The regional housing authority is fitting out its panel workshops with identical bays, in which one person moves insulated sandwich panels between benches.
For each bay we invite tenders for an overhead vacuum panel lifter, complete with the crane that carries it.

1. Supply 80 a year, as a middle-priced product.
2. Lift 250 kg. Panels are 1000 mm wide, 2 to 2.5 m long and up to 75 mm thick. They are held flat from above, and their faces may be 5 mm out of true.
3. One person moves the full load with a push of at most 80 N, and can turn it half a turn either way.
4. The load's centre must travel at least 7 m along the anchor rows, and reach 250 mm outside both rows.
5. Take panels from the floor and set them on benches up to 1 m high, at 7 m/min or more, one panel every three minutes all shift.
6. The slab is 2874 mm above the floor. Two anchor rows lie 5600 mm apart, each with points at 0, 3350 and 8400 mm. A point has four M12 anchors, 60 mm apart along the row and 170 mm across it, and carries 6 kN. A false ceiling of 10 mm tiles starts 100 mm below the slab; only rods may pass it.
7. At the zero end of one row there are 220 V three-phase at 60 Hz, enough for a lift motor with 550 W of output, and air at 0.5 MPa in 12 mm tube.
8. Own mass: at most 550 kg.
9. Meet EN 13155: grip for at least twice the load, release only by two deliberate actions, and a low-vacuum warning. If air or current fails, the load must stay up for five minutes.
10. Bearings, chain, hoses and fittings must be standard sizes that any supplier can quote.

---

## What hangs where

The panel (250 kg), the lifter (about 45 kg) and the hoist (20 kg) make 315 kg, or 3.1 kN, rolling along the bridge. The hoist is sized for 300 kg.

The worst anchor has the load 625 mm outside the far row and 275 mm past the last hanger. That runway carries 315 × 6.225/5.6 + 52 kg of bridge = 402 kg. The last hanger takes 402 × 5.325/5.05, plus about 60 kg of rail and stop rod: 4.8 kN.

## Choices that shape the whole

| Question | Taken | Rejected | Why |
|---|---|---|---|
| Cover the field | Bridge on two runways | Slewing jib | A 7 m arm puts 3.1 kN × 7 m = 22 kN m into a slab with 6 kN points |
| Rail | Hollow, 150 × 80 mm, 4 mm wall | I-section, 140 mm | Equal mass, 13 kg/m, but about three times as stiff sideways, where the operator pushes; hose sliders run inside too |
| Grip | Eight 160 mm pads | Four or six | Four hold only 1.6 times the load; six hold 2.4, but leave up to 1.95 m of panel bare in the middle |
| Vacuum | Air ejector | Electric pump | Needs no current and has no moving parts |
| Hoist | Own, for 300 kg | Bought | Common ratings are 250 and 500 kg: one is too weak, and the other needs 4.9 kN × 0.117 m/s / 0.85 = 675 W at 7 m/min |

## A bridge that one hand can push

Runways and bridge share one rail. Over the 5050 mm span, taken as a single beam, 402 kg and the rail's weight bend it to about 115 MPa; S355 yields at 355. The bridge sags about 15 mm under 3.1 kN (FL³/48EI, I about 3.5 × 10⁶ mm⁴).

Each trolley is a 10 mm plate with four 70 mm acetal wheels on 6201 bearings. Two track rollers guide it in the rail's slot. A bridge pushed at one end runs askew and would jam on rigid trolleys, so it hangs from ball studs and pinned forks.

The hangers are ball studs in stirrups bolted to the slab. Stirrup, rubber washer and nut take 97 mm, so only the stud passes the tiles.

One 5950 mm length covers the runways' long spans, and all but 200 mm of the bridge's; a 950 mm tail is bolted on. At the bridge's joint the overhanging load gives 346 N × 5.4 m = 1.9 kN m. Over the 156 mm between bolt levels, that is 12 kN on the upper M10 bolt.

## Three hundred kilograms on 550 watts

A five-pocket wheel for 5 × 15 mm chain pays out 150 mm a turn. It needs 2.94 kN × 23.9 mm = 70 N m. The motor gives 3.16 N m × 30 × 0.85 = 81 N m. At 1660 rpm the chain runs 1660/30 × 0.15 = 8.3 m/min.

Two helical pairs, 16:80 and 11:66, give the 30:1. The motor shaft passes through the hollow chain wheel, which keeps the hoist compact.

A slip clutch between rotor and shaft gives way at 3.6 kN in the chain, 1.2 times the load; at 4.7 kN, a snagged load would put 6.9 kN on the worst anchor. Wear of 0.2 mm on each lining lowers the slip by 15%, to 3.1 kN, so the clutch nut must be tightened before that. The 6 N m brake sits on the load's side of it and holds 180 N m at the chain wheel, so it stops the panel when the button is let go, even if the clutch slips.

## Keeping hold of the panel

Eight pads sealing on 145 mm at −60 kPa hold 8 × 0.0165 m² × 60 kPa = 7.9 kN, 3.2 times the panel's weight. Each floats 8 mm and tilts 5° on a cross pin, with a spring above it, so all eight seat on an uneven face.

A check valve and a tank of 300 × 69 × 144 mm, 3 litres, keep the vacuum when the air fails. The hand lever leaves "grip" only while the other hand pulls an index plunger. An alarm with its own cell sounds between −15 and −60 kPa.

## One frame for 2 and 2.5 m panels

Three 40 × 3 mm tubes are joined by six ties and four diagonals that run out from the mast. Six end pads sit on sliding arms, so the end rows stand 1610 to 2110 mm apart. Fully out, three pads load each end with 920 N, 980 mm from the mast's base plate: 902 N m. Shared by the three tubes that is 63 MPa, and 190 MPa if the middle one takes it all; S235 yields at 235. With the two middle pads slack, these become 84 and 252 MPa, so the outer tubes must take their share. All three are therefore S355: the middle one may take 60% even at twice the load, 0.6 × 2 × 252 = 302 MPa, and a proof load has to show that it takes no more.

The arms are 32 × 4 mm aluminium. If the six end pads carry everything, 409 N × 275 mm gives about 39 MPa at the slotted section. A star knob clamps each arm, and a screw in its slot stops it at both ends.

## Eighty a year: how the pieces are made

| Pieces | Material | Process | What it asks |
|---|---|---|---|
| Rail halves | S355 | Roll-formed, seam-welded | One wall, 4 mm inner radii; 4.4 km of strip a year |
| Caps, trolley plates | S355 | Laser | Flat outlines |
| Boxes, brackets | S235 | Laser, folded | Open corners at the bends |
| Frame, mast, tank | S235; the frame's three long tubes S355 | Sawn, MIG-welded | Vents in closed tubes |
| Hoist housing, gear cover, motor flange | Aluminium 6061-T6 | Milled | Both shaft seats cut in one set-up |
| Motor housing | Aluminium 6063-T6 | Extruded, bored | Constant section |
| Gears, chain wheel | 16MnCr5 | Turned, hobbed or milled, case-hardened | Ground seats |
| Hoist covers, control box, chain bag | PA12 | Sintered | No tooling |
| Wheels | Acetal | Turned | Tread and bearing seat in one chucking |
| Hose sliders | Acetal | Moulded | 3.4 mm walls, 0.6° draft |
| Pad lips | NBR | Moulded | Parting line off the sealing edge |

Stator, rotor, brake, contactors, valves, hook and chain are bought.

## Air and current to a moving hook

A 12 mm hose and a four-core cable hang in loops from seven sliders in the far runway. They then run along the bridge and follow the trolley as spirals on a guide wire. A coiled 8 mm hose drops to the lifter, and a control cable to the pendant by the left handle.

## Putting it up, and getting back in

The runways are hung and levelled first. Trolleys go in at the ends, the bridge is pinned to them, and the caps close the rails. The hoist arrives complete and hangs on one M12 bolt; the lifter is hooked on next, and its coiled air hose is plugged in last. The clutch is set with only the fan cowl off. One lid opens on all the board's plugs.

## Check against the brief

1. Volume: processes suit 80 a year. Price: not costed yet; this must be done before the tender.
2. 250 kg: met, grip 3.2 times. Panel sizes: met. Uneven faces: met, 8 mm float.
3. Push: about 60 N expected on level rails, at 1.5% of 4.1 kN, and 17 N more to climb out of the runway's sag (0.44% of 3.9 kN). That is too near 80 N on a guessed friction; to be tested, and freer wheels or a stiffer rail must follow if it fails. Half turns: met, 180° either way on the hook's thrust bearing.
4. Field: met, 8.3 m along the rows, and 425 and 625 mm outside them. But where the hoist crosses the far row at the zero end, the last hose loop is in its way: loop and air set need 171 + 140 mm, and have 145 mm. The bridge's trolley pushes the sliders ahead of it, so a spacer of at least 170 mm must keep the last one off it, and the near runway's stop rod at that end must grow by as much, which leaves 8.1 m. Whether swinging loops then stay clear: to be tested.
5. Height: met; pads go from floor level to 1250 mm, a 75 mm panel's underside to 1175 mm. Speed: met, 8.3 m/min. Duty: met; four full strokes take 36 s in 180 s, or 20%, against the motor's 30%.
6. Anchors: met under the rated load, with 4.8 of 6 kN; not yet shown if a load snags at the worst place, with 5.6 kN. The clutch is set to slip at 3.6 kN in the chain at most: ((3.6 + 0.2) × 6.225/5.6 + 0.5) × 5.325/5.05 + 0.6 = 5.6 kN, which leaves 0.4 kN for weights that are only estimated, so they and the slip must be measured before release. Whether it still starts a full load has to be tested. False ceiling: met, with 97 of the 100 mm above it.
7. Supplies: current met, 550 W. Air: the 12 mm hose fits, but the ejector is rated at 0.5 MPa, and filters and hoses take part of that; the vacuum that it still reaches has to be measured.
8. Mass: met, about 455 kg by estimate.
9. Double grip, two-handed release and warning: met. Holding for five minutes, and the rest of the standard: to be tested.
10. Standard parts: met, with 6000-series, 6201 and 51102 bearings, 5 × 15 mm chain, 8 and 12 mm hoses and G1/8 fittings.

Weak spots:

- Nothing ties the hoist to the vacuum, since the lifter works on air alone. The operator must read the gauge before lifting. A vacuum switch must let the up button work only beyond −60 kPa; a second switch, on the lever, bridges it at blow-off, so that the empty lifter can rise. This need is still missed. All ten ports of the manifold are taken, so it has to be worked out where the first switch taps the vacuum behind the filter, how the lever presses the second, and how their leads reach the pendant clear of the swinging lever.
- The chain bag's bottom is 1.87 m above the floor, where a tall person can bump into it. A jacket of soft foam is glued on, 20 mm thick below and 10 mm at the sides, since the air hose passes 16 mm from the bag. It is open on the side where the hook's chain and cushion pass, and leaves 1.85 m of headroom. The hazard stays open: the bag must become shallower, or the buyer must say whether that height will do.
- The last 1500 mm of each runway lie beyond the last hanger. Rods keep the bridge off most of that length.
- The bolted rail joints, above all those beside the middle hangers, need a proof load at 125%.
- An own hoist needs its own type test.

The model below still lacks the two switches and the sliders' spacer, and I hold back its release for them and for the open points above.

design.py (build123d, millimetres) builds the pieces and their assembly, and ends with product, the parts list, where each made piece names the folder of its shop programs. Its other words: bodies: what moves as one, the first standing still; joins: how the copies of a body hold; joints: a tree, each at 0 in the pose drawn; stops: copies that meet at the end of a range; couples: gears, screws, belts and cables; springs: their two ends; cables: drawn only; order: each copy with the way it comes from, and how far; show: about six seconds of the product at work; stands: false if it is held, hung or bolted down; mounted: what a wall, door or bench holds; carries: the load of its use; yearly: how many are made in a year; spec: the ratings, loads, sizes and flows of such a product; drives: what moves each axis; tools: tool points with their payload. Part 1 of 5:

FILE: design.py
"""Overhead vacuum panel lifter, 250 kg: two runways, a bridge, a chain hoist and a frame with eight suction pads."""

import math
from typing import NamedTuple

from build123d import *


UP, DOWN = (0, 0, 1), (0, 0, -1)
RIGHT, LEFT = (1, 0, 0), (-1, 0, 0)
BACK, FRONT = (0, 1, 0), (0, -1, 0)
ON, UNDER = (Align.CENTER, Align.CENTER, Align.MIN), (Align.CENTER, Align.CENTER, Align.MAX)
PITCH = {4: 0.7, 5: 0.8, 6: 1.0, 8: 1.25, 10: 1.5, 12: 1.75, 16: 2.0}
G18, G18_PITCH = 9.73, 0.907  # pipe thread G1/8, ISO 228
SEAT = 0.01  # a bearing's journal is k5
LEAD_IN = 0.5


class Hole(NamedTuple):
    """A drilled hole. With tap, d is the thread's diameter and tap its depth."""

    at: tuple
    along: tuple
    d: float
    depth: float
    tap: float = 0
    pitch: float = 0
    through: bool = False
    reamed: bool = False

    @property
    def core(self):
        return round((self.d - self.pitch) * 20) / 20


def clear(at, along, d, depth, reamed=False):
    return Hole(at, along, d, depth, through=True, reamed=reamed)


def tapped(at, along, d, tap, pitch=None, through=False):
    pitch = pitch or PITCH[d]
    return Hole(at, along, d, tap if through else tap + 3 * pitch, tap, pitch, through)


def polar(radius, angle):
    return radius * math.cos(math.radians(angle)), radius * math.sin(math.radians(angle))


# ---------------------------------------------------------------- crane: x along a rail, z = 0 under its lips

RAIL_H, RAIL_W = 150, 80
RAIL_T, RAIL_BEND = 4, 4  # wall and inner radius
RAIL_SLOT, RAIL_HEAD = 17, 32
RAIL_TREAD = 18  # the wheels run at this height
RAIL_EAVES, RAIL_ROOF = 106, 30  # where the roof starts, and its slope
RAIL_SHORT = 3450  # a runway's left length
RAIL_LONG, RAIL_TAIL = 5950, 950  # one length over each long span, as long as the spray booth takes, and a tail bolted on near the hanger
RAIL_RUN = RAIL_LONG + RAIL_TAIL
RAIL_LINE = [  # middle of the wall, from the lower lip to the head
    (RAIL_SLOT / 2 + RAIL_T / 2, 0),
    (RAIL_SLOT / 2 + RAIL_T / 2, RAIL_TREAD - RAIL_T / 2),
    (RAIL_W / 2 - RAIL_T / 2, RAIL_TREAD - RAIL_T / 2),
    (RAIL_W / 2 - RAIL_T / 2, RAIL_EAVES),
    (RAIL_T / 2, RAIL_EAVES + (RAIL_W / 2 - RAIL_T) * math.tan(math.radians(RAIL_ROOF))),
    (RAIL_T / 2, RAIL_H - RAIL_T / 2),
    (RAIL_HEAD / 2, RAIL_H - RAIL_T / 2),
]
RUNWAY_START = -4550  # the runways' left ends
TABLE = 575  # the panel lies on a table, so high above the shop's floor; z = 0 is its top
RUNWAY_Y, RUNWAY_Z = (400, 6000), 2010
BRIDGE_START, BRIDGE_Z = -150, 1740
HANGER_X = (-4100, -750, 4300)

SLEEVE_W, SLEEVE_L, SLEEVE_BORE = 20, 30, 11  # welded on for the bolts that join rails and hold caps; their bare ends carry the earth
SLEEVES = [(0, RAIL_H + SLEEVE_W / 2)] + [(side * (RAIL_SLOT / 2 + RAIL_T + RAIL_BEND + SLEEVE_W / 2), RAIL_TREAD - RAIL_T - SLEEVE_W / 2) for side in (1, -1)]
SLEEVE_HOLE = clear((0, 0, 0), DOWN, SLEEVE_BORE, SLEEVE_L)
CAP_T, CAP_EAR = 8, 13
BUFFER_D, BUFFER_H, BUFFER_STUD = 40, 30, 23

WHEEL_D, WHEEL_W, WHEEL_IN = 70, 17, 16  # WHEEL_IN: from the rail's middle to the wheel
WHEEL_SHOULDER, WHEEL_RELIEF, WHEEL_GRIP = 3.5, 26, 0.1
WHEEL_BEARING = (12, 32, 10)  # 6201
# Circlip DIN 472 32 x 1.2, which keeps the bearing in the plastic wheel
RING_T = 1.2  # ring thickness
RING_LUG = 5.4  # height of the lugs, across the ring
RING_B = 3.2  # ring's width opposite the gap
RING_HOLE = 2.5  # plier holes
RING_GROOVE = 33.7  # groove diameter
RING_GAP = 6.6  # gap between the lugs, fitted
RING_Z = WHEEL_SHOULDER + WHEEL_BEARING[2]
WHEEL_GROOVE = (RING_GROOVE, RING_Z, RING_Z + RING_T + 0.1)
AXLE_Z, AXLE_X = RAIL_TREAD + WHEEL_D / 2, 55
AXLE_D, AXLE_GRIP, AXLE_COLLAR, AXLE_HALF = 16, 0.04, 18, 33
AXLE_SHOULDER = WHEEL_IN + WHEEL_SHOULDER
CLIP_12, CLIP_25 = (11.5, 1.1, 1.0), (23.9, 1.3, 1.2)  # DIN 471: groove diameter, groove width, thickness
AXLE_GROOVE = AXLE_SHOULDER + WHEEL_BEARING[2]
TROLLEY_T, TROLLEY_HALF, TROLLEY_TOP, TROLLEY_WAIST = 10, 95, 73, 55
TROLLEY_NOSE = (14, 121)  # runs just under the roof, so that the trolley cannot kick up
ROLLER, ROLLER_X, ROLLER_Z = (16, 11, 6, 16), 80, 12  # track roller KR16 in the slot: diameter, width, stud
LUG_Z, LUG_R, LUG_HOLE = -26, 18, 12.5
TROLLEY_HOLES = [clear((side * AXLE_X, AXLE_Z, TROLLEY_T), DOWN, AXLE_D, TROLLEY_T, reamed=True) for side in (1, -1)]
ROLLER_SHANK = 8  # the KR16's stud is a plain 6 h7 so far, in a reamed seat, and threaded beyond
ROLLER_HOLES = [tapped((side * ROLLER_X, ROLLER_Z, TROLLEY_T / 2), BACK, ROLLER[2], 19) for side in (1, -1)]
ROLLER_SEATS = [Hole(hole.at, hole.along, ROLLER[2], ROLLER_SHANK + 1, reamed=True) for hole in ROLLER_HOLES]

CLAMP_L, CLAMP_W, CLAMP_GAP = 70, 25, 0.2
CLAMP_Z = (132, 172)
CLAMP_GROOVE = (17, 6)  # half width and height of the groove for the rail's head
CLAMP_STEP = (8.5, 141.5)  # clears the head's bend
CLAMP_SCREW = (25, 163)
SOCKET_D, SOCKET_Z, SOCKET_NECK, SOCKET_CONE = 27, 164, 18, 22
BALL_R, BALL_D, BALL_UNDER, STUD_D = 14, 26, 2, 16
BALL_Z = SOCKET_Z + SOCKET_CONE / 2 - BALL_R * math.sqrt(2)  # the ball touches the socket's cone
STUD_PLAIN, HANGER_STUD_L, BRIDGE_STUD_L = 18, 95, 48
CLAMP_HOLES = [
    clear((CLAMP_SCREW[0], CLAMP_GAP, CLAMP_SCREW[1]), BACK, 9, CLAMP_W - CLAMP_GAP),
    tapped((-CLAMP_SCREW[0], CLAMP_GAP, CLAMP_SCREW[1]), BACK, 8, CLAMP_W - CLAMP_GAP, through=True),
]
CEILING_PLATE, CEILING_T, CEILING_Z = (100, 210, 84), 8, 205  # a stirrup above the false ceiling, whose flanges lie against the slab
CEILING_ROOM, CEILING_BEND, CEILING_HOLES = 76, 12, (60, 170)  # between its legs a spanner reaches the nuts that level the runway
CEILING_BORE, CEILING_CONE, BALL_NUT_R, BALL_NUT_H = 20, 26, 16, 24
CEILING_SEAT = clear((0, 0, CEILING_T), DOWN, CEILING_BORE, CEILING_T)
HANGER_WASHER, BALL_PAD_D = (36, 16.5, 5), 25  # rubber under the stirrup and under the ball: a hanger can swing, and cannot jump
FORK_W, FORK_H, FORK_PIN, FORK_FLOOR, FORK_SLOT = 32, 75, 59, 37, 11
FORK_HOLES = [tapped((0, 0, 0), UP, STUD_D, 21), clear((0, -FORK_W / 2, FORK_PIN), BACK, LUG_HOLE, FORK_W)]

SLIDER_L, SLIDER_PLAY, SLIDER_WALL = 100, 1, 3.4  # long enough not to cock in the rail, and to leave the hose room when they stack
SLIDER_TOP, SLIDER_WINGS, SLIDER_KEEPERS, SLIDER_DRAFT = 62, 62, 28, 0.6
SLIDER_T, SLIDER_STEM = 20, 24
SLIDER_ROOT = SLIDER_WALL / 2  # the radius where its walls meet
SLIDER_EYE_Z, SLIDER_EYE_Y = -97, 7.5
SLIDER_X = (-4100, -3600, -3100, -2600, -2000, -1250, -500)
FEED_HOSE, FEED_CABLE = 12, 10
STOP_ROD_D, STOP_ROD_L = 25, len(SLIDER_X) * SLIDER_L  # as long as the stack of sliders, so that the bridge stops square
LONG_ROD_D, LONG_ROD_L = 30, 1100  # inside each right end: the bridge stops by the last hanger, and keeps off the overhang
SADDLE_Y, SADDLE_W, SADDLE_T = (1100, 2600, 4100), 25, 1

SPIRAL_AT, SPIRAL_R = (150, 78), 90  # its middle beside the bridge, and its mean radius
SPIRAL_PITCH, SPIRAL_TURNS, SPIRAL_FIRST = 24, 15.5, BRIDGE_START + 62
SPIRAL_ANGLE = {"hose": 125, "cable": 55}  # where each of the two strands starts
SPIRAL_START = {k: Vector(SPIRAL_AT) + Vector(polar(SPIRAL_R, a)) for k, a in SPIRAL_ANGLE.items()}
SPIRAL_END = {k: Vector(SPIRAL_AT) - Vector(polar(SPIRAL_R, a)) for k, a in SPIRAL_ANGLE.items()}
WIRE_D = 4
WIRE_AT = (SPIRAL_AT[0], SPIRAL_AT[1] + SPIRAL_R - FEED_HOSE / 2 - WIRE_D / 2 - 0.5)
OUTRIGGER_W, UNION_HOLE, GLAND_HOLE = 38, 20.5, 16.5
JUNCTION, JUNCTION_WALL, JUNCTION_LID = (65, 65, 42), 2, 3  # a junction box at each end of the spiral cable
JUNCTION_FEET, JUNCTION_POSTS, JUNCTION_THREAD = [(22, 0), (-22, 0)], [(-25, 25), (25, -25)], 10
JUNCTION_GLAND, JUNCTION_EARTH = (0, JUNCTION[1] / 2, 24), (-JUNCTION[0] / 2, -20, 8)
TERMINALS, TERMINALS_AT, SPIRAL_TAIL = (32, 12, 16), (-2, -22), 12  # the spiral's sheath reaches so far into the box
BRIDGE_EARTH_AT = tuple(SPIRAL_START["cable"] + Vector(-74, -9))[:2]
OUTRIGGER_HOLES = [
    tapped((*p, CAP_T), DOWN, 4, CAP_T, through=True) for p in [BRIDGE_EARTH_AT] + [(SPIRAL_START["cable"].X + x, SPIRAL_START["cable"].Y + y) for x, y in JUNCTION_FEET]
]
BREAKER, BREAKER_AT, BREAKER_SCREWS, BREAKER_FOOT = (80, 130, 85), (170, 82), 146, 4  # where the supply comes in
RAIL_EARTH_AT = (85, 60)
FEED_HOLES = [tapped((BREAKER_AT[0], BREAKER_AT[1] + y * BREAKER_SCREWS / 2, CAP_T), DOWN, 4, CAP_T, through=True) for y in (1, -1)]
FEED_HOLES += [tapped((*RAIL_EARTH_AT, CAP_T), DOWN, 4, CAP_T, through=True)]
# Ring terminal for M4, 0.5 to 1.5 mm2
LUG_T = 0.75  # ring thickness
LUG_B, LUG_BORE, LUG_F, LUG_H, LUG_BARREL, LUG_SLEEVE = 8, 4.3, 7, 10, 3.3, 4.3
TOOTHED_WASHER = (8, 4.3, 0.5)  # DIN 6798 A, pressed flat; it bites through the coat

# ---------------------------------------------------------------- hoist: z along its shafts toward the gears, y up, z = 0 on the chain

HOIST_Z = 1580
CHAIN_D, CHAIN_P, CHAIN_W, POCKETS = 5, 15, 17, 5  # EN 818-7 hoist chain 5 x 15
CHAIN_TURN = 2 * POCKETS * CHAIN_P
FALL = CHAIN_TURN / (2 * math.pi)  # from the chain wheel's axis to each fall
LAYSHAFT_X = 50
CASE_HALF, CASE_RIGHT, CASE_R = 58, 100, 22
CASE_Z = (-16, 66)
CHAMBER_D, CHAMBER_Z = 72, 16
GEAR_FLOOR, GEAR_ROOM = 30, (47, 45)  # radii round the slow and the fast wheel
B6005, B6004, B6003, B6001, B6000 = (25, 47, 12), (20, 42, 12), (17, 35, 10), (12, 28, 8), (10, 26, 8)
BORE_6005 = B6005[1] - 2 * SEAT  # N7: it locates the chain wheel
BORE_6004, BORE_6003, BORE_6001, BORE_6000 = (b[1] + SEAT for b in (B6004, B6003, B6001, B6000))  # H7: these outer rings slide
RELIEF, END_FLOAT = 6, 0.5  # a bearing's shoulder is this much smaller than its seat; the 6004 stands this far off it
# Wave washers hold motor shaft and layshaft against the gear cover, the way that their teeth push them under load.
WAVE_6001, WAVE_6000 = (27.6, 23), (25.6, 21.4)
WAVE_T, WAVE_HIGH = 0.3, 1.4  # sheet thickness, and working height; 3.4 when free
LAY_FLOOR, ANVIL_D = GEAR_FLOOR - B6000[2] - WAVE_HIGH, 8  # an anvil backs the layshaft while wheel and bearing are pressed on
CORNER = 44
TIE_AT = [(x * CORNER, y * CORNER) for x in (1, -1) for y in (1, -1)]
GEAR_COVER_AT = [(-CORNER, CORNER), (86, -CORNER), (27, 50), (27, -50)]
END_COVER_AT = [(-CORNER, -CORNER), (86, CORNER)]
DOWEL_AT, DUCT_AT, DUCT_D = [(-28, 50), (68, -50)], (68, 49), 9
GUIDE_PIN_AT, CHAIN_HOLE = (0, -32), 20
LUG_SCREW = (30, 9)
ENTRY_SCREW_Z, SWITCH_Z = (-8, 10), 19
CASE_MOTOR_HOLES = [tapped((*p, CASE_Z[0]), UP, 5, 19) for p in TIE_AT] + [clear((LAYSHAFT_X, 0, CASE_Z[0]), UP, ANVIL_D, LAY_FLOOR - 1 - CASE_Z[0])]
CASE_MOTOR_HOLES += [Hole((*GUIDE_PIN_AT, CHAMBER_Z), UP, 4, 9, reamed=True)]
CASE_GEAR_HOLES = [tapped((*p, CASE_Z[1]), DOWN, 5, 15) for p in GEAR_COVER_AT] + [Hole((*p, CASE_Z[1]), DOWN, 5, 11, reamed=True) for p in DOWEL_AT]
CASE_GEAR_HOLES += [clear((*DUCT_AT, CASE_Z[1]), DOWN, DUCT_D, CASE_Z[1] - CASE_Z[0])]
CASE_TOP_HOLES = [tapped((FALL + x * LUG_SCREW[0], CASE_HALF, z * LUG_SCREW[1]), FRONT, 6, 16) for x in (1, -1) for z in (1, -1)]
CASE_CHAIN_HOLES = [Hole((x * FALL, -CASE_HALF, 0), BACK, CHAIN_HOLE, 46) for x in (1, -1)]
CASE_BOTTOM_HOLES = [tapped((0, -CASE_HALF, z), BACK, 5, 11) for z in ENTRY_SCREW_Z] + [tapped((x * FALL, -CASE_HALF, SWITCH_Z), BACK, 8, 10) for x in (1, -1)]

GEAR_COVER_Z = (CASE_Z[1], 78)
GEAR_COVER_T = GEAR_COVER_Z[1] - GEAR_COVER_Z[0]
BRAKE_D, BRAKE_L, BRAKE_PCD, BRAKE_HUB, BRAKE_BORE = 87, 36.3, 72, (24, 18), 11
BRAKE_AT = [polar(BRAKE_PCD / 2, a) for a in (90, 210, 330)]
FRICTION_T = 2
BRAKE_Z = GEAR_COVER_Z[1] + FRICTION_T
TRANSFORMER_X, TRANSFORMER_FOOT = 72, 27
GEAR_COVER_HOLES = [clear((*p, CASE_Z[1]), UP, 5.5, GEAR_COVER_T) for p in GEAR_COVER_AT] + [clear((*DUCT_AT, CASE_Z[1]), UP, DUCT_D, GEAR_COVER_T)]
DOWEL_FIT, DOWEL_SLOT = 5.02, 6  # one dowel locates the cover in a hole; the other clocks it in a slot that points at the first
GEAR_COVER_HOLES += [clear((*DOWEL_AT[0], CASE_Z[1]), UP, DOWEL_FIT, GEAR_COVER_T, reamed=True)]
GEAR_COVER_HOLES += [tapped((*p, CASE_Z[1]), UP, 5, GEAR_COVER_T, through=True) for p in END_COVER_AT]
GEAR_COVER_HOLES += [tapped((*p, CASE_Z[1]), UP, 4, GEAR_COVER_T, through=True) for p in BRAKE_AT + [(TRANSFORMER_X, y * TRANSFORMER_FOOT) for y in (1, -1)]]
GASKET_T, GASKET_GAP, END_COVER_FOOT = 3, 2, 10  # the cover stands on two feet, and squeezes the foam by a third
END_COVER_Z, END_COVER_WALL, END_COVER_TAPER, END_COVER_EDGE = (GEAR_COVER_Z[1] + GASKET_GAP, 127), 3, 2, 10
END_COVER_BOSS, END_COVER_GRIP = 14, 28

FLANGE_Z, SPIGOT = (-30, CASE_Z[0]), 2
FLANGE_BOSS_D, FLANGE_BOSS_Z, MID_BEARING_Z = 40, -40, -36
STATOR_D, STATOR_BORE, STATOR_Z, WINDING = 100, 58, (-128, -53), (92, 62, 16)
FLANGE_SPIGOT, MOTOR_BORE, MOTOR_SPIGOT = CHAMBER_D - 0.04, STATOR_D - 0.08, STATOR_D - 0.12  # the stator is shrunk in, and pinned
MOTOR_Z, MOTOR_WALL, FIN_T, FINS, EAR_R = (-149, FLANGE_Z[0]), 3, 2.5, 32, 7
TIE_WAY = 6.5  # the tie screws pass through extruded holes, with room for the profile's scatter; the spigots centre the housing
LEAD_PAD_X, LEAD_PAD_HALF = CASE_HALF + 1, 33  # the control box is screwed to this pad of the motor's housing; places on it are (y, z)
LEAD_AT, LEAD_D, EARTH_AT, STATOR_PIN_AT = (-14, -44), 14, (4, -38), (0, -90)
BOX_SCREW_AT = [(y, z) for y in (22, -22) for z in (-72, -130)]
SPRING_PIN_D, SPRING_PIN_WALL, SPRING_PIN_CHAMFER, SPRING_PIN_SLOT = 3, 0.6, 0.6, 0.36  # ISO 8752, as fitted
FAN_PIN_L, STATOR_PIN_L, HOOK_PIN_L = 16, 12, 16
LEAD_PAD_T = LEAD_PAD_X - STATOR_D / 2
MOTOR_HOLES = [clear((LEAD_PAD_X, *LEAD_AT), LEFT, LEAD_D, LEAD_PAD_T + 5), clear((LEAD_PAD_X, *STATOR_PIN_AT), LEFT, SPRING_PIN_D, LEAD_PAD_T + 0.5)]
MOTOR_HOLES += [tapped((LEAD_PAD_X, *EARTH_AT), LEFT, 4, LEAD_PAD_T + 0.5, through=True)] + [tapped((LEAD_PAD_X, *p), LEFT, 4, 8.5) for p in BOX_SCREW_AT]
ROTOR_D, ROTOR_Z = 57.4, (-133, -48)
LINING_D, LINING_BORE, LINING_T = 50, 12.2, 2
CLUTCH_DISC, CLUTCH_HUB = 5, (17, 10)
DISC_SPRINGS, DISC_SPRING_H = 9, 1.365  # in series, each 1.6 when free: 340 N, which falls by 15% for 0.2 of wear on each lining
SHIELD_Z, REAR_BEARING_Z = (-159, MOTOR_Z[0]), -157
SPRINGS_Z = REAR_BEARING_Z - 3
COWL_SCREW_AT = [(0, 47), (0, -47)]
FLANGE_HOLES = [clear((*p, FLANGE_Z[1]), DOWN, 5.5, FLANGE_Z[1] - FLANGE_Z[0]) for p in TIE_AT]
SHIELD_HOLES = [clear((*p, SHIELD_Z[0]), UP, 5.5, SHIELD_Z[1] - SHIELD_Z[0]) for p in TIE_AT] + [
    tapped((*p, SHIELD_Z[0]), UP, 4, SHIELD_Z[1] + SPIGOT - SHIELD_Z[0], through=True) for p in COWL_SCREW_AT
]
FAN_D, FAN_Z, FAN_HUB, FAN_BORE, FAN_BLADES, FAN_T = 80, (-194, -181), 18, 8, 6, 2
FAN_PIN_Z = -188
FAN_HOLE = clear((FAN_BORE / 2, 0, FAN_PIN_Z), LEFT, SPRING_PIN_D, FAN_BORE)
COWL_Z, COWL_WALL = (-200, MOTOR_Z[0]), 2


class Gear(NamedTuple):
    """Helical involute teeth; hand 1 is right-handed."""

    module: float
    teeth: int
    mate: int
    hand: int
    shift: float
    low: float
    high: float

    @property
    def helix(self):
        return self.hand * math.degrees(math.acos(self.module * (self.teeth + self.mate) / (2 * LAYSHAFT_X)))

    @property
    def radius(self):
        return LAYSHAFT_X * self.teeth / (self.teeth + self.mate)

    @property
    def tip(self):
        return 2 * (self.radius + self.module * (1 + self.shift))

    @property
    def root(self):
        return self.tip - 4.5 * self.module

    def twist(self, z):
        return math.degrees((z - self.low) * math.tan(math.radians(self.helix)) / self.radius)


FAST_PINION, FAST_WHEEL = Gear(1, 16, 80, 1, 0, 53, 65), Gear(1, 80, 16, -1, 0, 54, 64)
SLOW_PINION, SLOW_WHEEL = Gear(1.25, 11, 66, -1, 0.4, 31, 49), Gear(1.25, 66, 11, 1, -0.4, 32, 48)
BACKLASH, PRESSURE_ANGLE = 0.08, 20


class Key(NamedTuple):
    """A parallel key, DIN 6885 A, and its seat along +x."""

    shaft: float
    width: float
    length: float
    sunk: float
    z: float

    @property
    def reach(self):
        return self.shaft / 2 - self.sunk + self.width + 0.2


CLUTCH_KEYS = [Key(12, 3, 8, 1.8, -41), Key(12, 3, 8, 1.8, -140)]
BRAKE_KEY, FAST_KEY, SLOW_KEY = Key(BRAKE_BORE, 4, 10, 2.5, 89), Key(12, 4, 10, 2.5, 57), Key(25, 6, 16, 3.5, 39)
SLOW_KEY_TURNS = (0, 2 * 360 / POCKETS)  # two keys, each in line with a pocket
MOTOR_THREAD = (FAN_Z[1], -168, 1)  # M12 x 1 for the clutch nut
# A turned piece is a list of (diameter, from, to).
MOTOR_SHAFT = [
    (FAN_BORE, *FAN_Z),
    (11.98, MOTOR_THREAD[0], MID_BEARING_Z),
    (B6001[0] + SEAT, MID_BEARING_Z, MID_BEARING_Z + B6001[2]),
    (14, MID_BEARING_Z + B6001[2], CASE_Z[1]),
    (B6001[0] + SEAT, CASE_Z[1], BRAKE_Z - 1),
    (BRAKE_BORE, BRAKE_Z - 1, BRAKE_Z + BRAKE_HUB[1] + 1),
]
CLUTCH_SLEEVE = [(26, SPRINGS_Z, REAR_BEARING_Z - 1), (21, REAR_BEARING_Z - 1, REAR_BEARING_Z), (B6003[0] + SEAT, REAR_BEARING_Z, ROTOR_Z[0] - LINING_T - CLUTCH_HUB[1])]
CLUTCH_SLEEVE_BORE = [(12.02, SPRINGS_Z, CLUTCH_SLEEVE[-1][2])]
LAYSHAFT = [(B6000[0] + SEAT, GEAR_FLOOR - B6000[2], GEAR_FLOOR), (12.02, GEAR_FLOOR, CASE_Z[1]), (B6000[0] + SEAT, CASE_Z[1], CASE_Z[1] + B6000[2])]
FAST_HUB, SLOW_HUB = (20, SLOW_PINION.high, FAST_PINION.high), (32, GEAR_FLOOR, SLOW_WHEEL.high)
SHEAVE_D, SHEAVE_HALF, SHEAVE_BORE, SHEAVE_GROOVE = 54, 13, 14.5, (30, 6.5)
POCKET_FLOOR, POCKET = 19.5, (26, 18)
PINION_GAP = 2  # from the chain wheel's end to the fast pinion
CHAIN_WHEEL = [
    (B6004[0] + SEAT, CASE_Z[0] + SPIGOT - B6004[2], CASE_Z[0] + SPIGOT),
    (26, CASE_Z[0] + SPIGOT, -SHEAVE_HALF),
    (SHEAVE_D, -SHEAVE_HALF, SHEAVE_HALF),
    (30, SHEAVE_HALF, GEAR_FLOOR - B6005[2]),
    (B6005[0] + SEAT, GEAR_FLOOR - B6005[2], FAST_PINION.low - PINION_GAP),
]
GUIDE_D, GUIDE_T, GUIDE_BORE = CHAMBER_D - 0.2, 15, 56
GUIDE_MID = CHAMBER_Z - GUIDE_T  # where the guide's two halves meet
GUIDE_WIDE, GUIDE_NARROW = 19, 7  # the cross that the links pass through
GUIDE_WALL_END = -6  # the wall outside each fall ends square here, while it is still 2 thick
GUIDE_HOLE = clear((*GUIDE_PIN_AT, 0), UP, 4.1, GUIDE_T)

CONTROL_X, CONTROL_HALF, CONTROL_Z = (LEAD_PAD_X, 131), CASE_HALF - 1, (-246, CASE_Z[0])  # beside the motor, with its lid toward +x
CONTROL_WALL, CONTROL_R, CONTROL_PLAY, CONTROL_BOSS = 3, 6, 0.4, (9, 12)
CONTROL_LID_AT = [(y * (CONTROL_HALF - 7), z) for y in (1, -1) for z in (CONTROL_Z[0] + 7, CONTROL_Z[1] - 7)]
LEAD_BUSH, EARTH_WINDOW = (LEAD_D - CONTROL_PLAY, 10, 8), (30, 10)  # the bush lines the leads' hole; the earth screw stands in the window
GLAND_AT = [(106, 41), (106, -41)]  # supply and pendant; each cable runs straight on along a free side of the contactors
LIMIT_WAY = (71, -30)  # x and z of the hole for the limit switches' leads
BOARD, BOARD_X, BOARD_Z = (180, 104, 1.6), 70, -140  # the board's x points toward the fan, and its y up
BOARD_SCREWS, BOARD_HOLE = [(-83, 27), (-83, -45), (0, 45), (0, -45), (81, 45), (81, -45)], 3.2
CONTACTOR, MAIN_X, PAIR_X = (45, 58, 57), -28, 41  # the reversing pair is two of them on one interlock
POWER_PLUG, SIGNAL_PLUG = (7.62, (8.6, 12), (15, 22)), (3.81, (7.2, 9), (11, 18.5))  # pitch; width and top of the header, and of the plug in it


class Plug(NamedTuple):
    """A header on the board, placed by its pin 1, with its coded screw plug."""

    piece: str
    kind: tuple
    poles: int
    at: tuple
    turn: float = 0


PLUGS = {
    "mains": Plug("Power plug", POWER_PLUG, 3, (-44.3, 42)),
    "motor": Plug("Power plug", POWER_PLUG, 3, (-66, 16), -90),
    "primary": Plug("Primary plug", POWER_PLUG, 2, (-80, 42)),
    "brake": Plug("Lead plug", SIGNAL_PLUG, 2, (-70, -43)),
    "secondary": Plug("Lead plug", SIGNAL_PLUG, 2, (-54, -43)),
    "thermal": Plug("Lead plug", SIGNAL_PLUG, 2, (10, -43)),
    "limits": Plug("Control plug", SIGNAL_PLUG, 4, (27, -43)),
    "pendant": Plug("Control plug", SIGNAL_PLUG, 4, (54, -43)),
}

ENTRY_T, ENTRY_X, ENTRY_HALF = 3, (-68, 44), 46
BAG_X, BAG_TOP, BAG_H, BAG_WALL = -50, -105, 180, 2  # the slack end's cushion rises clear of the bag before it meets its switch
BAG_MOUTH, BAG_FOOT, BAG_R, BAG_COLLAR = (84, 2 * (ENTRY_HALF - ENTRY_T)), (72, 74), 26, 30
BAG_BOLT, BAG_LEG, BAG_WASHER = -120, 36, (18, 6.4, 1.6)
BAG_FOAM, BAG_FOAM_EDGE = (10, 20), 28  # the bag's soft jacket: thickness at the sides and below, and where its sides end toward the hook's chain
HANG_T, HANG_BEND, HANG_W, HANG_FOOT = 6, 10, 36, 42  # the two angles that the hoist hangs by
BRACKET_T, BRACKET_W, BRACKET_BEND = 5, 44, 5
BRACKET_Z = HOIST_Z + CASE_HALF
HANG_H = BRIDGE_Z + LUG_Z - BRACKET_Z - BRACKET_T
TOW_W, TOW_Y, TOW_HEAD = 40, 355, 36
AIR_SET_X, AIR_SET_Y, AIR_SET_DROP, AIR_SET_SCREWS = -96, 85, 48, 60
AIR_SET_Z = BRACKET_Z - 32

# ---------------------------------------------------------------- lifter: x along the frame, z = 0 on the panel

PANEL, SWIVEL = (2100, 1000, 75), 7
PANEL_Z = PANEL[2]
TUBE, TUBE_R, TUBE_Z = 40, 5, 108
LONG_WALL, TIE_WALL = 3, 2
FRAME_TOP, FRAME_UNDER = TUBE_Z + TUBE / 2, TUBE_Z - TUBE / 2
FRAME_HALF, PAD_PITCH, PAD_X = 780, 260, 820
TIE_L, TIE_X = PAD_PITCH - TUBE, FRAME_HALF - TUBE / 2
DIAGONAL_X, DIAGONAL_ANGLE = 180, 45
DIAGONAL_L = TIE_L / math.sin(math.radians(DIAGONAL_ANGLE))
VENT = Hole((0, 0, -TUBE / 2), UP, 4, TIE_WALL, through=True)
TUBE_BREAK = 0.3  # on the long tubes' open ends, where a hand sets the arms
KNOB_X, STOP_X, BOSS_D, BOSS_H = 760, 735, 20, 10
LONG_HOLES = [clear((x * KNOB_X, 0, TUBE / 2), DOWN, 11, LONG_WALL) for x in (1, -1)]
LONG_HOLES += [clear((x * STOP_X, 0, -TUBE / 2), UP, 6.6, LONG_WALL) for x in (1, -1)]
WELD_NUT, WELD_SOCKET = (6, 11, 5), (18, G18, 8)  # DIN 929 M6: thread, across flats, height; the tank's ports
SLIDE, SLIDE_WALL, SLIDE_R, SLIDE_X = 32, 4, 5, (-390, 50)  # from its pad's middle
SLIDE_Z, SLIDE_RANGE, SLIDE_SLOT = FRAME_UNDER + LONG_WALL + SLIDE / 2, (-15, 235), 6.6
SLIDE_STOPS = [STOP_X - PAD_X - s + way * (SLIDE_SLOT - 6) / 2 for s, way in zip(SLIDE_RANGE, (-1, 1))]
SLIDE_HOLE = clear((0, 0, -SLIDE / 2), UP, 10.5, SLIDE)
GLIDE, GLIDE_STEM = (16, 1.7), 6  # takes up the play at the arm's tail
GLIDE_HOLE = clear((SLIDE_X[0] + 12, 0, SLIDE / 2), DOWN, GLIDE_STEM, SLIDE_WALL)
TUBE_PLUG_HEAD, TUBE_PLUG_RIBS = 4, (3, 7, 11)  # the black plug in each arm's end, and how deep its ribs lie
SPACER_D, SPACER_WALL, SPACER_L = 16, 2.5, SLIDE - 2 * SLIDE_WALL - 0.3  # round the pad's bolt inside the arm

LIP_D, LIP_H, LIP_NECK, LIP_EDGE, LIP_BEAD, LIP_BORE = 160, 18, 108, 1.5, 8.5, 62.5
BODY_D, BODY_Z, BODY_NECK, NECK_Z = 112, 28, 64, 10
DISC_D, DISC_T, DISC_PCD, DISC_SINK = 84, 3, 50, 9  # it seats on the neck, and squeezes the lip's bead from 9.5 to 8
DISC_SCREWS = [polar(DISC_PCD / 2, a) for a in (90, 210, 330)]
DISC_HOLES = [clear((*p, 0), UP, 4.5, DISC_T) for p in DISC_SCREWS]
LIP_RING_Z, LIP_CHANNELS = 4, (6, 6, 3)  # the vacuum passes the bearing ring by channels: count, width, depth
PAD_BOSS_D, PAD_BOSS_Z, PAD_FLAT, PAD_PORT_Z, PAD_PIN_Z, PAD_PIN = 40, 62, 17, 40, 54, 8
PAD_FLOAT, PAD_TILT, PAD_THROAT = 8, 5, 6
PAD_BODY = [(BODY_NECK, NECK_Z, LIP_H), (BODY_D, LIP_H, BODY_Z), (PAD_BOSS_D, BODY_Z, PAD_BOSS_Z)]
PAD_HOLES = [Hole((x * PAD_FLAT, 0, PAD_PORT_Z), (-x, 0, 0), G18, PAD_FLAT, 9, G18_PITCH) for x in (1, -1)]
PAD_HOLES += [clear((0, -PAD_BOSS_D / 2, PAD_PIN_Z), BACK, PAD_PIN - 0.02, PAD_BOSS_D, reamed=True)]
PAD_HOLES += [tapped((*p, NECK_Z), UP, 4, 9) for p in DISC_SCREWS]
HOLDER_W, HOLDER_L, HOLDER_T, HOLDER_Z = 50, 46, 4, 42
SPRING_D, SPRING_WIRE, SPRING_COILS, SPRING_FREE = 25, 2, 3, 30
SPRING_L = FRAME_UNDER - HOLDER_T - PAD_BOSS_Z

BASE = (150, 120, 6)
MAST, MAST_WALL, MAST_Z = 50, 3, (FRAME_TOP + BASE[2], 414)
MAST_CAP = (MAST, MAST, 6)
EYE_T, EYE_HOLE, EYE_R, EYE_Z, EYE_FOOT = 12, 40, 34, 452, 42
FLAG_T, FLAG_Y, FLAG_Z, FLAG_POST = 6, 220, (490, 565), (12, 45)
FLAG_FOOT, FLAG_HOLES = (-15, 350, 408), [(100, 540), (185, 540)]
FLAG_STEP = (100, 125, 478)  # its lower edge drops toward the post: from, to, and down to
INLET_Y, INLET_Z, INLET_SCREWS = 29, 460, 24
TANK_L, TANK_W, TANK_H, TANK_WALL, TANK_R, TANK_Z = 300, 75, 150, 3, 6, 315
TANK_Y = -MAST / 2 - TANK_W / 2
TANK_PORT_X = 100
TANK_HOLES = [clear((z * TANK_PORT_X, 0, z * TANK_H / 2), (0, 0, -z), 8, TANK_WALL) for z in (1, -1)]
EAR_T, EAR_W, EAR_Z, EAR_TALL, EAR_SLOT = 5, 85, (215, 415), 490, (448, 56, 22)
BOX_X, BOX_Y = TANK_L / 2 + EAR_T, -72.5
BOX_W, BOX_D, BOX_T = 60, 85, 3
BOX_Z = {"left": (185, 415), "right": (215, 505)}
BOX_SCREWS = [(BOX_Y + y, z) for z in (226, 404) for y in (-12, 12)]
BOX_FRONT, BOX_HOSES, BOX_HOSE_W = BOX_Y - BOX_D / 2, (-20, 0, 20), 17
BOX_WAYS = {"left": BOX_HOSES, "right": BOX_HOSES[2:]}  # each has a grommet
GROMMET_HOLE, GROMMET_BORE, GROMMET_FLANGE, GROMMET_T = 12, 9.5, (15, 1.5), 3  # a nylon snap bushing, and the wall that it takes
LID_T, LID_LEG, LID_SCREW = 2, 19, 12  # the sheet's thickness
HANDLE_D, HANDLE_WALL, HANDLE_R, HANDLE_W, HANDLE_SPLAY = 20, 2, 30, 92, 35
HANDLE_Z = {"left": (163, 513), "right": (220, 505)}
HANDLE_X = BOX_X + BOX_W - HANDLE_D / 2
PENDANT, PENDANT_X, PENDANT_Z, PENDANT_SCREWS = (36, 34, 290), -174, 190, (205, 400)
GAUGE_X, GAUGE_Z = 174, 290
VALVE_PLATE_X, VALVE_PLATE_Y, VALVE_PLATE_Z, VALVE_PLATE_T = (-82, 40), -40, (TANK_Z + TANK_H / 2, 478), 4
FILTER_X, EJECTOR_X, UNIT_Z, UNIT_SCREWS = -60, 22, 440, (14, 29)
SELECTOR_AT, SELECTOR, SELECTOR_STUD, LEVER_L = (-121, 335), (50, 32), 18, 195
LEVER_Z, LEVER_HUB, LEVER_ROD = SELECTOR[1] + 17, 26, 12
# An index plunger locks the lever at grip, so that letting go takes both hands (EN 13155)
PLUNGER_D, PLUNGER_PITCH, PLUNGER_THREAD, PLUNGER_PIN, PLUNGER_TRAVEL = 12, 1.5, 20, 6, 6
PLUNGER_HEX, PLUNGER_KNOB = (14, 7), (25, 24)
LATCH_T, LATCH_HALF, LATCH_H = 5, 26, 30
LATCH_AT = (0, LEVER_HUB / 2 + 0.5 + PLUNGER_THREAD, LEVER_Z - SELECTOR[1])
LATCH_HOLES = [clear((s * SELECTOR_STUD, s * SELECTOR_STUD, LATCH_T), DOWN, 5.5, LATCH_T) for s in (1, -1)]
LATCH_HOLES += [tapped(LATCH_AT, FRONT, PLUNGER_D, LATCH_T, PLUNGER_PITCH, through=True)]
ALARM, SOUNDER_UP, SOUND_HOLES = (62, 80, 27), 22, (6, 8, 4)  # the low-vacuum alarm in the right box; count, ring and size of the lid's holes
MANIFOLD, MANIFOLD_AT, MANIFOLD_PITCH, MANIFOLD_SCREW = (40, 104, 25), (-150, 105), 20, (13, 45)
MANIFOLD_PLATE = (44, 108, 6)
MANIFOLD_Z = FRAME_TOP + MANIFOLD_PLATE[2]
MANIFOLD_Y = [(k - 1.5) * MANIFOLD_PITCH for k in range(4)]
MANIFOLD_SCREWS = [(s * MANIFOLD_SCREW[0], s * MANIFOLD_SCREW[1]) for s in (1, -1)]
MANIFOLD_HOLES = [Hole((0, y * MANIFOLD[1] / 2, MANIFOLD[2] / 2), (0, -y, 0), G18, MANIFOLD[1] / 2, 9, G18_PITCH) for y in (1, -1)]
MANIFOLD_HOLES += [Hole((x * MANIFOLD[0] / 2, y, MANIFOLD[2] / 2), (-x, 0, 0), G18, MANIFOLD[0] / 2, 9, G18_PITCH) for x in (1, -1) for y in MANIFOLD_Y]
MANIFOLD_HOLES += [clear((*p, MANIFOLD[2]), DOWN, 5.5, MANIFOLD[2]) for p in MANIFOLD_SCREWS]
HOSE, FITTING_H = 8, 21

# The hook and its block: z = 0 in the middle of the hook's bow
HOOK_R, HOOK_ROD, HOOK_TIP, HOOK_NECK = 26, 18, 10, 60
HOOK_Z = EYE_Z + EYE_HOLE / 2 - HOOK_ROD / 2 + math.sqrt(HOOK_R**2 - (EYE_T / 2) ** 2) - 0.4
# Thrust ball bearing 51102
THRUST_BORE = 15  # bore of the shaft washer
THRUST_OD = 28  # outside diameter of the housing washer
THRUST_H = 9  # height
THRUST_HB = 16  # bore of the housing washer, clear of the shaft
THRUST_R = 0.3  # smallest corner radius of the washers
THRUST_BALL = 4.762  # ball diameter
THRUST_N = 12  # balls
BLOCK_D, BLOCK_Z, BLOCK_FLOOR, BLOCK_PCD = 48, (48, 84), 55, 38.5
BLOCK_BORE = [(THRUST_BORE + 0.3, BLOCK_Z[0], BLOCK_FLOOR), (THRUST_OD + 1, BLOCK_FLOOR, BLOCK_Z[1])]
ANCHOR = [(THRUST_OD + 0.9, BLOCK_Z[1] - 2, BLOCK_Z[1]), (BLOCK_D, BLOCK_Z[1], 92), (29, 92, 110)]
ANCHOR_PIN_Z, ANCHOR_SLOT, ANCHOR_FLOOR = 103, 6, 94
BLOCK_SCREWS = [polar(BLOCK_PCD / 2, 45 + 90 * k) for k in range(4)]
HOOK_PLAY, HOOK_NUT_Z, HOOK_PIN_Z = 1, BLOCK_FLOOR + THRUST_H, 76  # the nut is tight on the shank's shoulder, and pinned through a hole in the block
CASTLE_NUT, CASTLE_CROWN = (18, 10), (16, 15, 3.5)  # DIN 935 M12: across flats and height; the crown's diameter, top and slots
BLOCK_HOLES = [tapped((*p, BLOCK_Z[1]), DOWN, 5, 14) for p in BLOCK_SCREWS] + [clear((BLOCK_D / 2, 0, HOOK_PIN_Z), LEFT, SPRING_PIN_D + 1, BLOCK_D)]
ANCHOR_HOLES = [clear((*p, ANCHOR[1][2]), DOWN, 5.5, ANCHOR[1][2] - BLOCK_Z[1]) for p in BLOCK_SCREWS]
ANCHOR_HOLES += [clear((0, -ANCHOR[2][0] / 2, ANCHOR_PIN_Z), BACK, 6.02, ANCHOR[2][0], reamed=True)]
# Shoulder screw ISO 7379 6 x 30, the pin that the chain ends on
PIN_D = 6  # shoulder diameter, h8
PIN_L = 30  # shoulder length, +0.25 / 0
PIN_M = 5  # thread, major diameter
PIN_PITCH = 0.8  # thread pitch
PIN_B = 9.5  # thread length below the shoulder, neck included
PIN_NECK = 3.86  # neck diameter between thread and shoulder
PIN_NECKW = 2.4  # neck length, without thread
PIN_RELIEF = 2  # grinding relief under the head, where the shoulder doesn't guide
PIN_HEAD = 10  # head diameter
PIN_K = 4.5  # head height
PIN_HEX = 3  # hexagon socket, across flats
PIN_SOCKET = 2.4  # socket depth
PIN_WASHER = (15, 5.3, 2)  # DIN 7349
CUSHION, CHAIN_STOP, SLACK_SPRING_L = (44, 19, 20), (26, 18), 48
BUFFER_SPRING_D, BUFFER_SPRING_WIRE, BUFFER_SPRING_PITCH, BUFFER_SPRING_L = 25, 3, 9, 210  # it lifts the cushion to the upper limit switch
COIL_R, COIL_PITCH = 24, 16


# ================================================================ features that many pieces share


def drill(holes):
    """Cuts the holes into the part that is being built."""
    for hole in holes:
        r = hole.core / 2
        thread = [(hole.d / 2, 0), (hole.d / 2, hole.tap)] if hole.tap else [(r, 0)]
        core = [(r, hole.tap)] * (0 < hole.tap < hole.depth) + [(r, hole.depth)] * (hole.tap < hole.depth)
        point = 0 if hole.through else r * math.tan(math.radians(31))
        revolve(Plane(hole.at, z_dir=hole.along) * section([(0, 0), *thread, *core, (0, hole.depth + point)]), Axis(hole.at, hole.along), mode=Mode.SUBTRACT)


def section(points):
    """Half the section of a round piece, from (radius, z)."""
    return Face(Wire.make_polygon([(r, 0, z) for r, z in points]))


def contour(steps, edge=LEAD_IN, inside=False):
    """(radius, z) along a stepped shaft or bore, with a lead-in on each edge that stands out."""
    out, sign = [], -1 if inside else 1
    for k, (d, low, high) in enumerate(steps):
        before, after = (steps[n][0] if 0 <= n < len(steps) else d - sign * 9 for n in (k - 1, k + 1))
        (a, first), (b, last) = ((edge, edge) if rise > 1.5 * edge else (rise, 1) if rise > 0 else (0, 0) for rise in (sign * (d - before) / 2, sign * (d - after) / 2))
        out += [(d / 2 - sign * a, low), (d / 2, low + first), (d / 2, high - last), (d / 2 - sign * b, high)]
    return [p for k, p in enumerate(out) if k == 0 or math.dist(p, out[k - 1]) > 1e-6]


def turned(outside, bore=None, edge=LEAD_IN):
    inner = contour(bore, inside=True) if bore else [(0, outside[0][1]), (0, outside[-1][2])]
    return section(contour(outside, edge) + inner[::-1])


def ring(d, bore, low, high):
    return section([(bore / 2, low), (d / 2, low), (d / 2, high), (bore / 2, high)])


def strip(line, thickness, radius):
    """The section of bent sheet, from the corners of its middle line and the inner radius."""
    with BuildSketch() as sketch:
        with BuildLine():
            FilletPolyline(*line, radius=radius + thickness / 2)
        trace(line_width=thickness)
    return sketch.sketch.clean()


def square_tube(w, h, wall, radius):
    with BuildSketch() as sketch:
        RectangleRounded(w, h, radius)
        RectangleRounded(w - 2 * wall, h - 2 * wall, radius - wall, mode=Mode.SUBTRACT)
    return sketch.sketch


def between(x0, x1, y0, y1, radius=0):
    """A rectangle by its edges, for the sketch that is being drawn."""
    with BuildSketch() as sketch:
        with Locations(((x0 + x1) / 2, (y0 + y1) / 2)):
            RectangleRounded(x1 - x0, y1 - y0, radius) if radius else Rectangle(x1 - x0, y1 - y0)
    return sketch.sketch


def discs(points, d, mode=Mode.SUBTRACT):
    with Locations(*points):
        Circle(d / 2, mode=mode)


def post(points, d, low, high, mode=Mode.ADD):
    with Locations(*[(*p, low) for p in points]):
        Cylinder(d / 2, high - low, align=ON, mode=mode)


def seat(at, d, mouth, floor):
    """A bore with a lead-in at its mouth."""
    way = math.copysign(LEAD_IN, floor - mouth)
    shape = section([(0, mouth), (d / 2 + LEAD_IN, mouth), (d / 2, mouth + way), (d / 2, floor), (0, floor)])
    revolve(Pos(*at) * shape, Axis((*at, 0), UP), mode=Mode.SUBTRACT)


def level(z):
    return Plane.XY.offset(z)


# ================================================================ crane


def rail_half(length):
    with BuildPart() as half:
        extrude(Plane.YZ * strip(RAIL_LINE, RAIL_T, RAIL_BEND), length, dir=RIGHT)
    return half.part


def make_rail_half():
    return rail_half(RAIL_SHORT)


def make_long_rail_half():
    return rail_half(RAIL_LONG)


def make_tail_rail_half():
    return rail_half(RAIL_TAIL)


def make_joint_sleeve():
    with BuildPart() as sleeve:
        Box(SLEEVE_W, SLEEVE_W, SLEEVE_L, align=UNDER)
        drill([SLEEVE_HOLE])
    return sleeve.part


CAP_LOW, CAP_TOP = SLEEVES[1][1] - CAP_EAR, SLEEVES[0][1] + CAP_EAR
CAP_SIDE = [(RAIL_W / 2, CAP_LOW), (RAIL_W / 2, RAIL_EAVES + 10), (CAP_EAR + 4, CAP_TOP)]


def cap(right, openings=(), holes=()):
    with BuildPart() as plate:
        with BuildSketch() as outline:
            Polygon(*right, *[(-x, y) for x, y in CAP_SIDE[::-1]], align=None)
            fillet(outline.vertices(), 8)
            discs(SLEEVES, SLEEVE_BORE)
            for at, d in (((0, AXLE_Z), 9), *openings):
                discs([at], d)
        extrude(amount=CAP_T)
        drill(holes)
    return plate.part


def make_end_cap():
    return cap(CAP_SIDE)


def make_outrigger_cap():
    """Holds the guide wire and the start of the spiral, with its junction box and the bridge's earth screw."""
    tip, under = SPIRAL_START["cable"].X + JUNCTION[0] / 2, CAP_TOP - OUTRIGGER_W
    arm = [CAP_SIDE[0], (RAIL_W / 2, under), (tip, under), (tip, CAP_TOP)]
    return cap(arm, [(WIRE_AT, 9), (SPIRAL_START["hose"], UNION_HOLE), (SPIRAL_START["cable"], GLAND_HOLE)], OUTRIGGER_HOLES)


def make_feed_cap():
    """Holds the air inlet, the motor's circuit breaker and the runway's earth screw."""
    tip = BREAKER_AT[0] + BREAKER[0] / 2
    return cap([(tip, CAP_LOW), (tip, CAP_TOP)], [(SPIRAL_START["hose"], UNION_HOLE)], FEED_HOLES)


def rod_holes(length):
    return [tapped((0, 0, 0), UP, 8, BUFFER_STUD + 3), tapped((0, 0, length), DOWN, 8, BUFFER_STUD + 3)]


def stop_rod(d, length):
    with BuildPart() as rod:
        Cylinder(d / 2, length, align=ON)
        drill(rod_holes(length))
    return rod.part


def make_stop_rod():
    return stop_rod(STOP_ROD_D, STOP_ROD_L)


def make_long_stop_rod():
    return stop_rod(LONG_ROD_D, LONG_ROD_L)


def make_clamp_half():
    with BuildPart() as half:
        with BuildSketch(Plane.YZ):
            under = RAIL_H - RAIL_T
            jaw = [(RAIL_T, CLAMP_Z[0]), (RAIL_T, CLAMP_STEP[1]), CLAMP_STEP, (CLAMP_STEP[0], under)]
            groove = [(CLAMP_GROOVE[0], under), (CLAMP_GROOVE[0], under + CLAMP_GROOVE[1]), (CLAMP_GAP, under + CLAMP_GROOVE[1])]
            Polygon(*jaw, *groove, (CLAMP_GAP, CLAMP_Z[1]), (CLAMP_W, CLAMP_Z[1]), (CLAMP_W, CLAMP_Z[0]), align=None)
        extrude(amount=CLAMP_L / 2, both=True)
        cone = [(SOCKET_CONE / 2, SOCKET_Z), (SOCKET_NECK / 2, SOCKET_Z + (SOCKET_CONE - SOCKET_NECK) / 2)]
        socket = [(0, CLAMP_Z[0]), (SOCKET_D / 2, CLAMP_Z[0]), (SOCKET_D / 2, SOCKET_Z), *cone, (SOCKET_NECK / 2, CLAMP_Z[1]), (0, CLAMP_Z[1])]
        revolve(section(socket), Axis.Z, mode=Mode.SUBTRACT)
        drill(CLAMP_HOLES)
    return half.part


def ball_stud(length):
    with BuildPart() as stud:
        Sphere(BALL_R)
        with Locations((0, 0, -BALL_UNDER)):
            Cylinder(BALL_D / 2, BALL_R + BALL_UNDER, align=ON, mode=Mode.INTERSECT)
        revolve(turned([(STUD_D, 0, length)], edge=1.5), Axis.Z)
    return stud.part


def make_hanger_stud():
    return ball_stud(HANGER_STUD_L)


def make_bridge_stud():
    return ball_stud(BRIDGE_STUD_L)


def make_ceiling_plate():
    (width, length, height), mid = CEILING_PLATE, CEILING_T / 2
    half = [(length / 2, height - mid), (CEILING_ROOM / 2 + mid, height - mid), (CEILING_ROOM / 2 + mid, mid)]
    with BuildPart() as stirrup:
        extrude(Plane.YZ * strip(half + [(-y, z) for y, z in half[::-1]], CEILING_T, CEILING_BEND), width / 2, both=True)
        with Locations((0, 0, height)):
            with GridLocations(*CEILING_HOLES, 2, 2):
                Cylinder(13 / 2, CEILING_T, align=UNDER, mode=Mode.SUBTRACT)
        with Locations(CEILING_SEAT.at):
            CounterSinkHole(CEILING_BORE / 2, CEILING_CONE / 2, counter_sink_angle=90)
    return stirrup.part


def make_bridge_fork():
    with BuildPart() as fork:
        Box(FORK_W, FORK_W, FORK_H, align=ON)
        with Locations((0, 0, FORK_FLOOR)):
            Box(FORK_W, FORK_SLOT, FORK_H, align=ON, mode=Mode.SUBTRACT)
        drill(FORK_HOLES)
    return fork.part

def make_trolley_plate():
    with BuildPart() as plate:
        with BuildSketch() as outline:
            right = [(LUG_R + 6, LUG_Z - LUG_R), (TROLLEY_WAIST, -6), (TROLLEY_WAIST, ROLLER_Z), (TROLLEY_HALF, ROLLER_Z), (TROLLEY_HALF, TROLLEY_TOP)]
            right += [(2 * TROLLEY_NOSE[0], TROLLEY_TOP), TROLLEY_NOSE]
            Polygon(*right, *[(-x, y) for x, y in right[::-1]], align=None)
            fillet(outline.vertices(), 6)
            discs([(0, LUG_Z)], LUG_HOLE)
        extrude(amount=TROLLEY_T)
        drill(TROLLEY_HOLES + ROLLER_HOLES)
    return plate.part


AXLE = [
    (WHEEL_BEARING[0] + SEAT, -AXLE_HALF, -AXLE_SHOULDER),
    (AXLE_D - 0.2, -AXLE_SHOULDER, -TROLLEY_T / 2),
    (AXLE_D + AXLE_GRIP, -TROLLEY_T / 2, TROLLEY_T / 2),
    (AXLE_COLLAR, TROLLEY_T / 2, AXLE_SHOULDER),
    (WHEEL_BEARING[0] + SEAT, AXLE_SHOULDER, AXLE_HALF),
]
AXLE_GROOVES = [(CLIP_12[0], AXLE_GROOVE, AXLE_GROOVE + CLIP_12[1]), (CLIP_12[0], -AXLE_GROOVE - CLIP_12[1], -AXLE_GROOVE)]


def make_axle():
    with BuildPart() as axle:
        revolve(turned(AXLE), Axis.Z)
        for groove in AXLE_GROOVES:
            revolve(ring(AXLE_D, *groove), Axis.Z, mode=Mode.SUBTRACT)
    return axle.part


WHEEL = [(WHEEL_D, 0, WHEEL_W)]
WHEEL_BORE = [(WHEEL_RELIEF, 0, WHEEL_SHOULDER), (WHEEL_BEARING[1] - WHEEL_GRIP, WHEEL_SHOULDER, WHEEL_W)]


def make_wheel():
    with BuildPart() as wheel:
        revolve(turned(WHEEL, WHEEL_BORE, edge=1), Axis.Z)
        post([(0, 0)], *WHEEL_GROOVE, Mode.SUBTRACT)
    return wheel.part


def make_cable_slider():
    neck, under, top = RAIL_SLOT / 2 - SLIDER_PLAY, -SLIDER_PLAY - SLIDER_WALL, RAIL_TREAD + SLIDER_WALL
    with BuildSketch() as runner:  # wings on the treads, a hollow neck in the slot, keepers under the lips, and a fin for the buffer
        add(between(-SLIDER_WINGS / 2, SLIDER_WINGS / 2, RAIL_TREAD, top, 1.5))
        add(between(-neck, neck, under, top))
        add(between(-SLIDER_KEEPERS / 2, SLIDER_KEEPERS / 2, under, -SLIDER_PLAY, 1.5))
        add(between(-SLIDER_WALL / 2, SLIDER_WALL / 2, RAIL_TREAD, SLIDER_TOP, 1.5))
        fillet([v for v in runner.vertices() if abs(v.X) < neck + 0.1 and under < v.Y < top + 0.1], SLIDER_ROOT)
        add(between(SLIDER_WALL - neck, neck - SLIDER_WALL, -SLIDER_PLAY, RAIL_TREAD, SLIDER_ROOT), mode=Mode.SUBTRACT)
    eyes = ((-1, FEED_HOSE), (1, FEED_CABLE))
    with BuildSketch() as stem:
        for side, d in eyes:
            with Locations((side * (SLIDER_STEM - SLIDER_WALL) / 2, SLIDER_EYE_Z)):
                Rectangle(SLIDER_WALL, under + 1 - SLIDER_EYE_Z, align=(Align.CENTER, Align.MIN))
            discs([(side * SLIDER_EYE_Y, SLIDER_EYE_Z)], d + 2 * SLIDER_WALL, Mode.ADD)
        add(between(-SLIDER_STEM / 2, SLIDER_STEM / 2, under, under + 1))
        fillet([v for v in stem.vertices() if abs(v.X) < SLIDER_STEM / 2 + 0.1 and v.Y < under + 0.1], SLIDER_ROOT)
        for side, d in eyes:
            discs([(side * SLIDER_EYE_Y, SLIDER_EYE_Z)], d + 0.5)
    with BuildPart() as slider:
        for sketch, length in ((runner, SLIDER_L), (stem, SLIDER_T)):
            half = extrude(sketch.sketch, length / 2, dir=UP, mode=Mode.PRIVATE).solid()
            add(half.draft(half.faces().filter_by(Axis.Z, reverse=True), Plane.XY, SLIDER_DRAFT))
        mirror(about=Plane.XY)
    return slider.part


# ================================================================ hoist


def case_outline(inset=0, right=CASE_RIGHT):
    return between(inset - CASE_HALF, right - inset, inset - CASE_HALF, CASE_HALF - inset, CASE_R - inset)


def gear_room():
    with BuildSketch() as room:
        Circle(GEAR_ROOM[0])
        discs([(LAYSHAFT_X, 0)], 2 * GEAR_ROOM[1], Mode.ADD)
        fillet([v for v in room.vertices() if abs(v.Y) > 1], 10)
    return room.sketch


def make_hoist_housing():
    with BuildPart() as case:
        extrude(level(CASE_Z[0]) * case_outline(), CASE_Z[1] - CASE_Z[0])
        extrude(level(GEAR_FLOOR) * gear_room(), CASE_Z[1] - GEAR_FLOOR, mode=Mode.SUBTRACT)
        seat((0, 0), CHAMBER_D, CASE_Z[0], CHAMBER_Z)
        post([(0, 0)], BORE_6005 - RELIEF, CHAMBER_Z, GEAR_FLOOR, Mode.SUBTRACT)
        seat((0, 0), BORE_6005, GEAR_FLOOR, GEAR_FLOOR - B6005[2])
        seat((LAYSHAFT_X, 0), BORE_6000, GEAR_FLOOR, LAY_FLOOR)
        post([(LAYSHAFT_X, 0)], BORE_6000 - RELIEF, LAY_FLOOR - 1, GEAR_FLOOR, Mode.SUBTRACT)
        drill(CASE_MOTOR_HOLES + CASE_GEAR_HOLES + CASE_TOP_HOLES + CASE_CHAIN_HOLES + CASE_BOTTOM_HOLES)
    return case.part


def dowel_slot():
    (x0, y0), (x1, y1) = DOWEL_AT
    with BuildSketch() as slot:
        with Locations((x1, y1)):
            SlotOverall(DOWEL_SLOT, DOWEL_FIT, rotation=math.degrees(math.atan2(y1 - y0, x1 - x0)))
    return slot.sketch


def make_gear_cover():
    with BuildPart() as cover:
        extrude(level(GEAR_COVER_Z[0]) * case_outline(), GEAR_COVER_T)
        seat((0, 0), BORE_6001, CASE_Z[1], CASE_Z[1] + B6001[2])
        post([(0, 0)], BORE_6001 - RELIEF, *GEAR_COVER_Z, Mode.SUBTRACT)
        seat((LAYSHAFT_X, 0), BORE_6000, CASE_Z[1], CASE_Z[1] + B6000[2])
        post([(LAYSHAFT_X, 0)], BORE_6000 - RELIEF, CASE_Z[1], CASE_Z[1] + B6000[2] + 1, Mode.SUBTRACT)
        extrude(level(GEAR_COVER_Z[0]) * dowel_slot(), GEAR_COVER_T, mode=Mode.SUBTRACT)
        drill(GEAR_COVER_HOLES)
    return cover.part


def make_friction_plate():
    with BuildPart() as plate:
        with BuildSketch():
            Circle(BRAKE_D / 2)
            Circle(BRAKE_HUB[0] / 2 + 1, mode=Mode.SUBTRACT)
            discs(BRAKE_AT, 4.5)
        extrude(amount=FRICTION_T)
    return plate.part
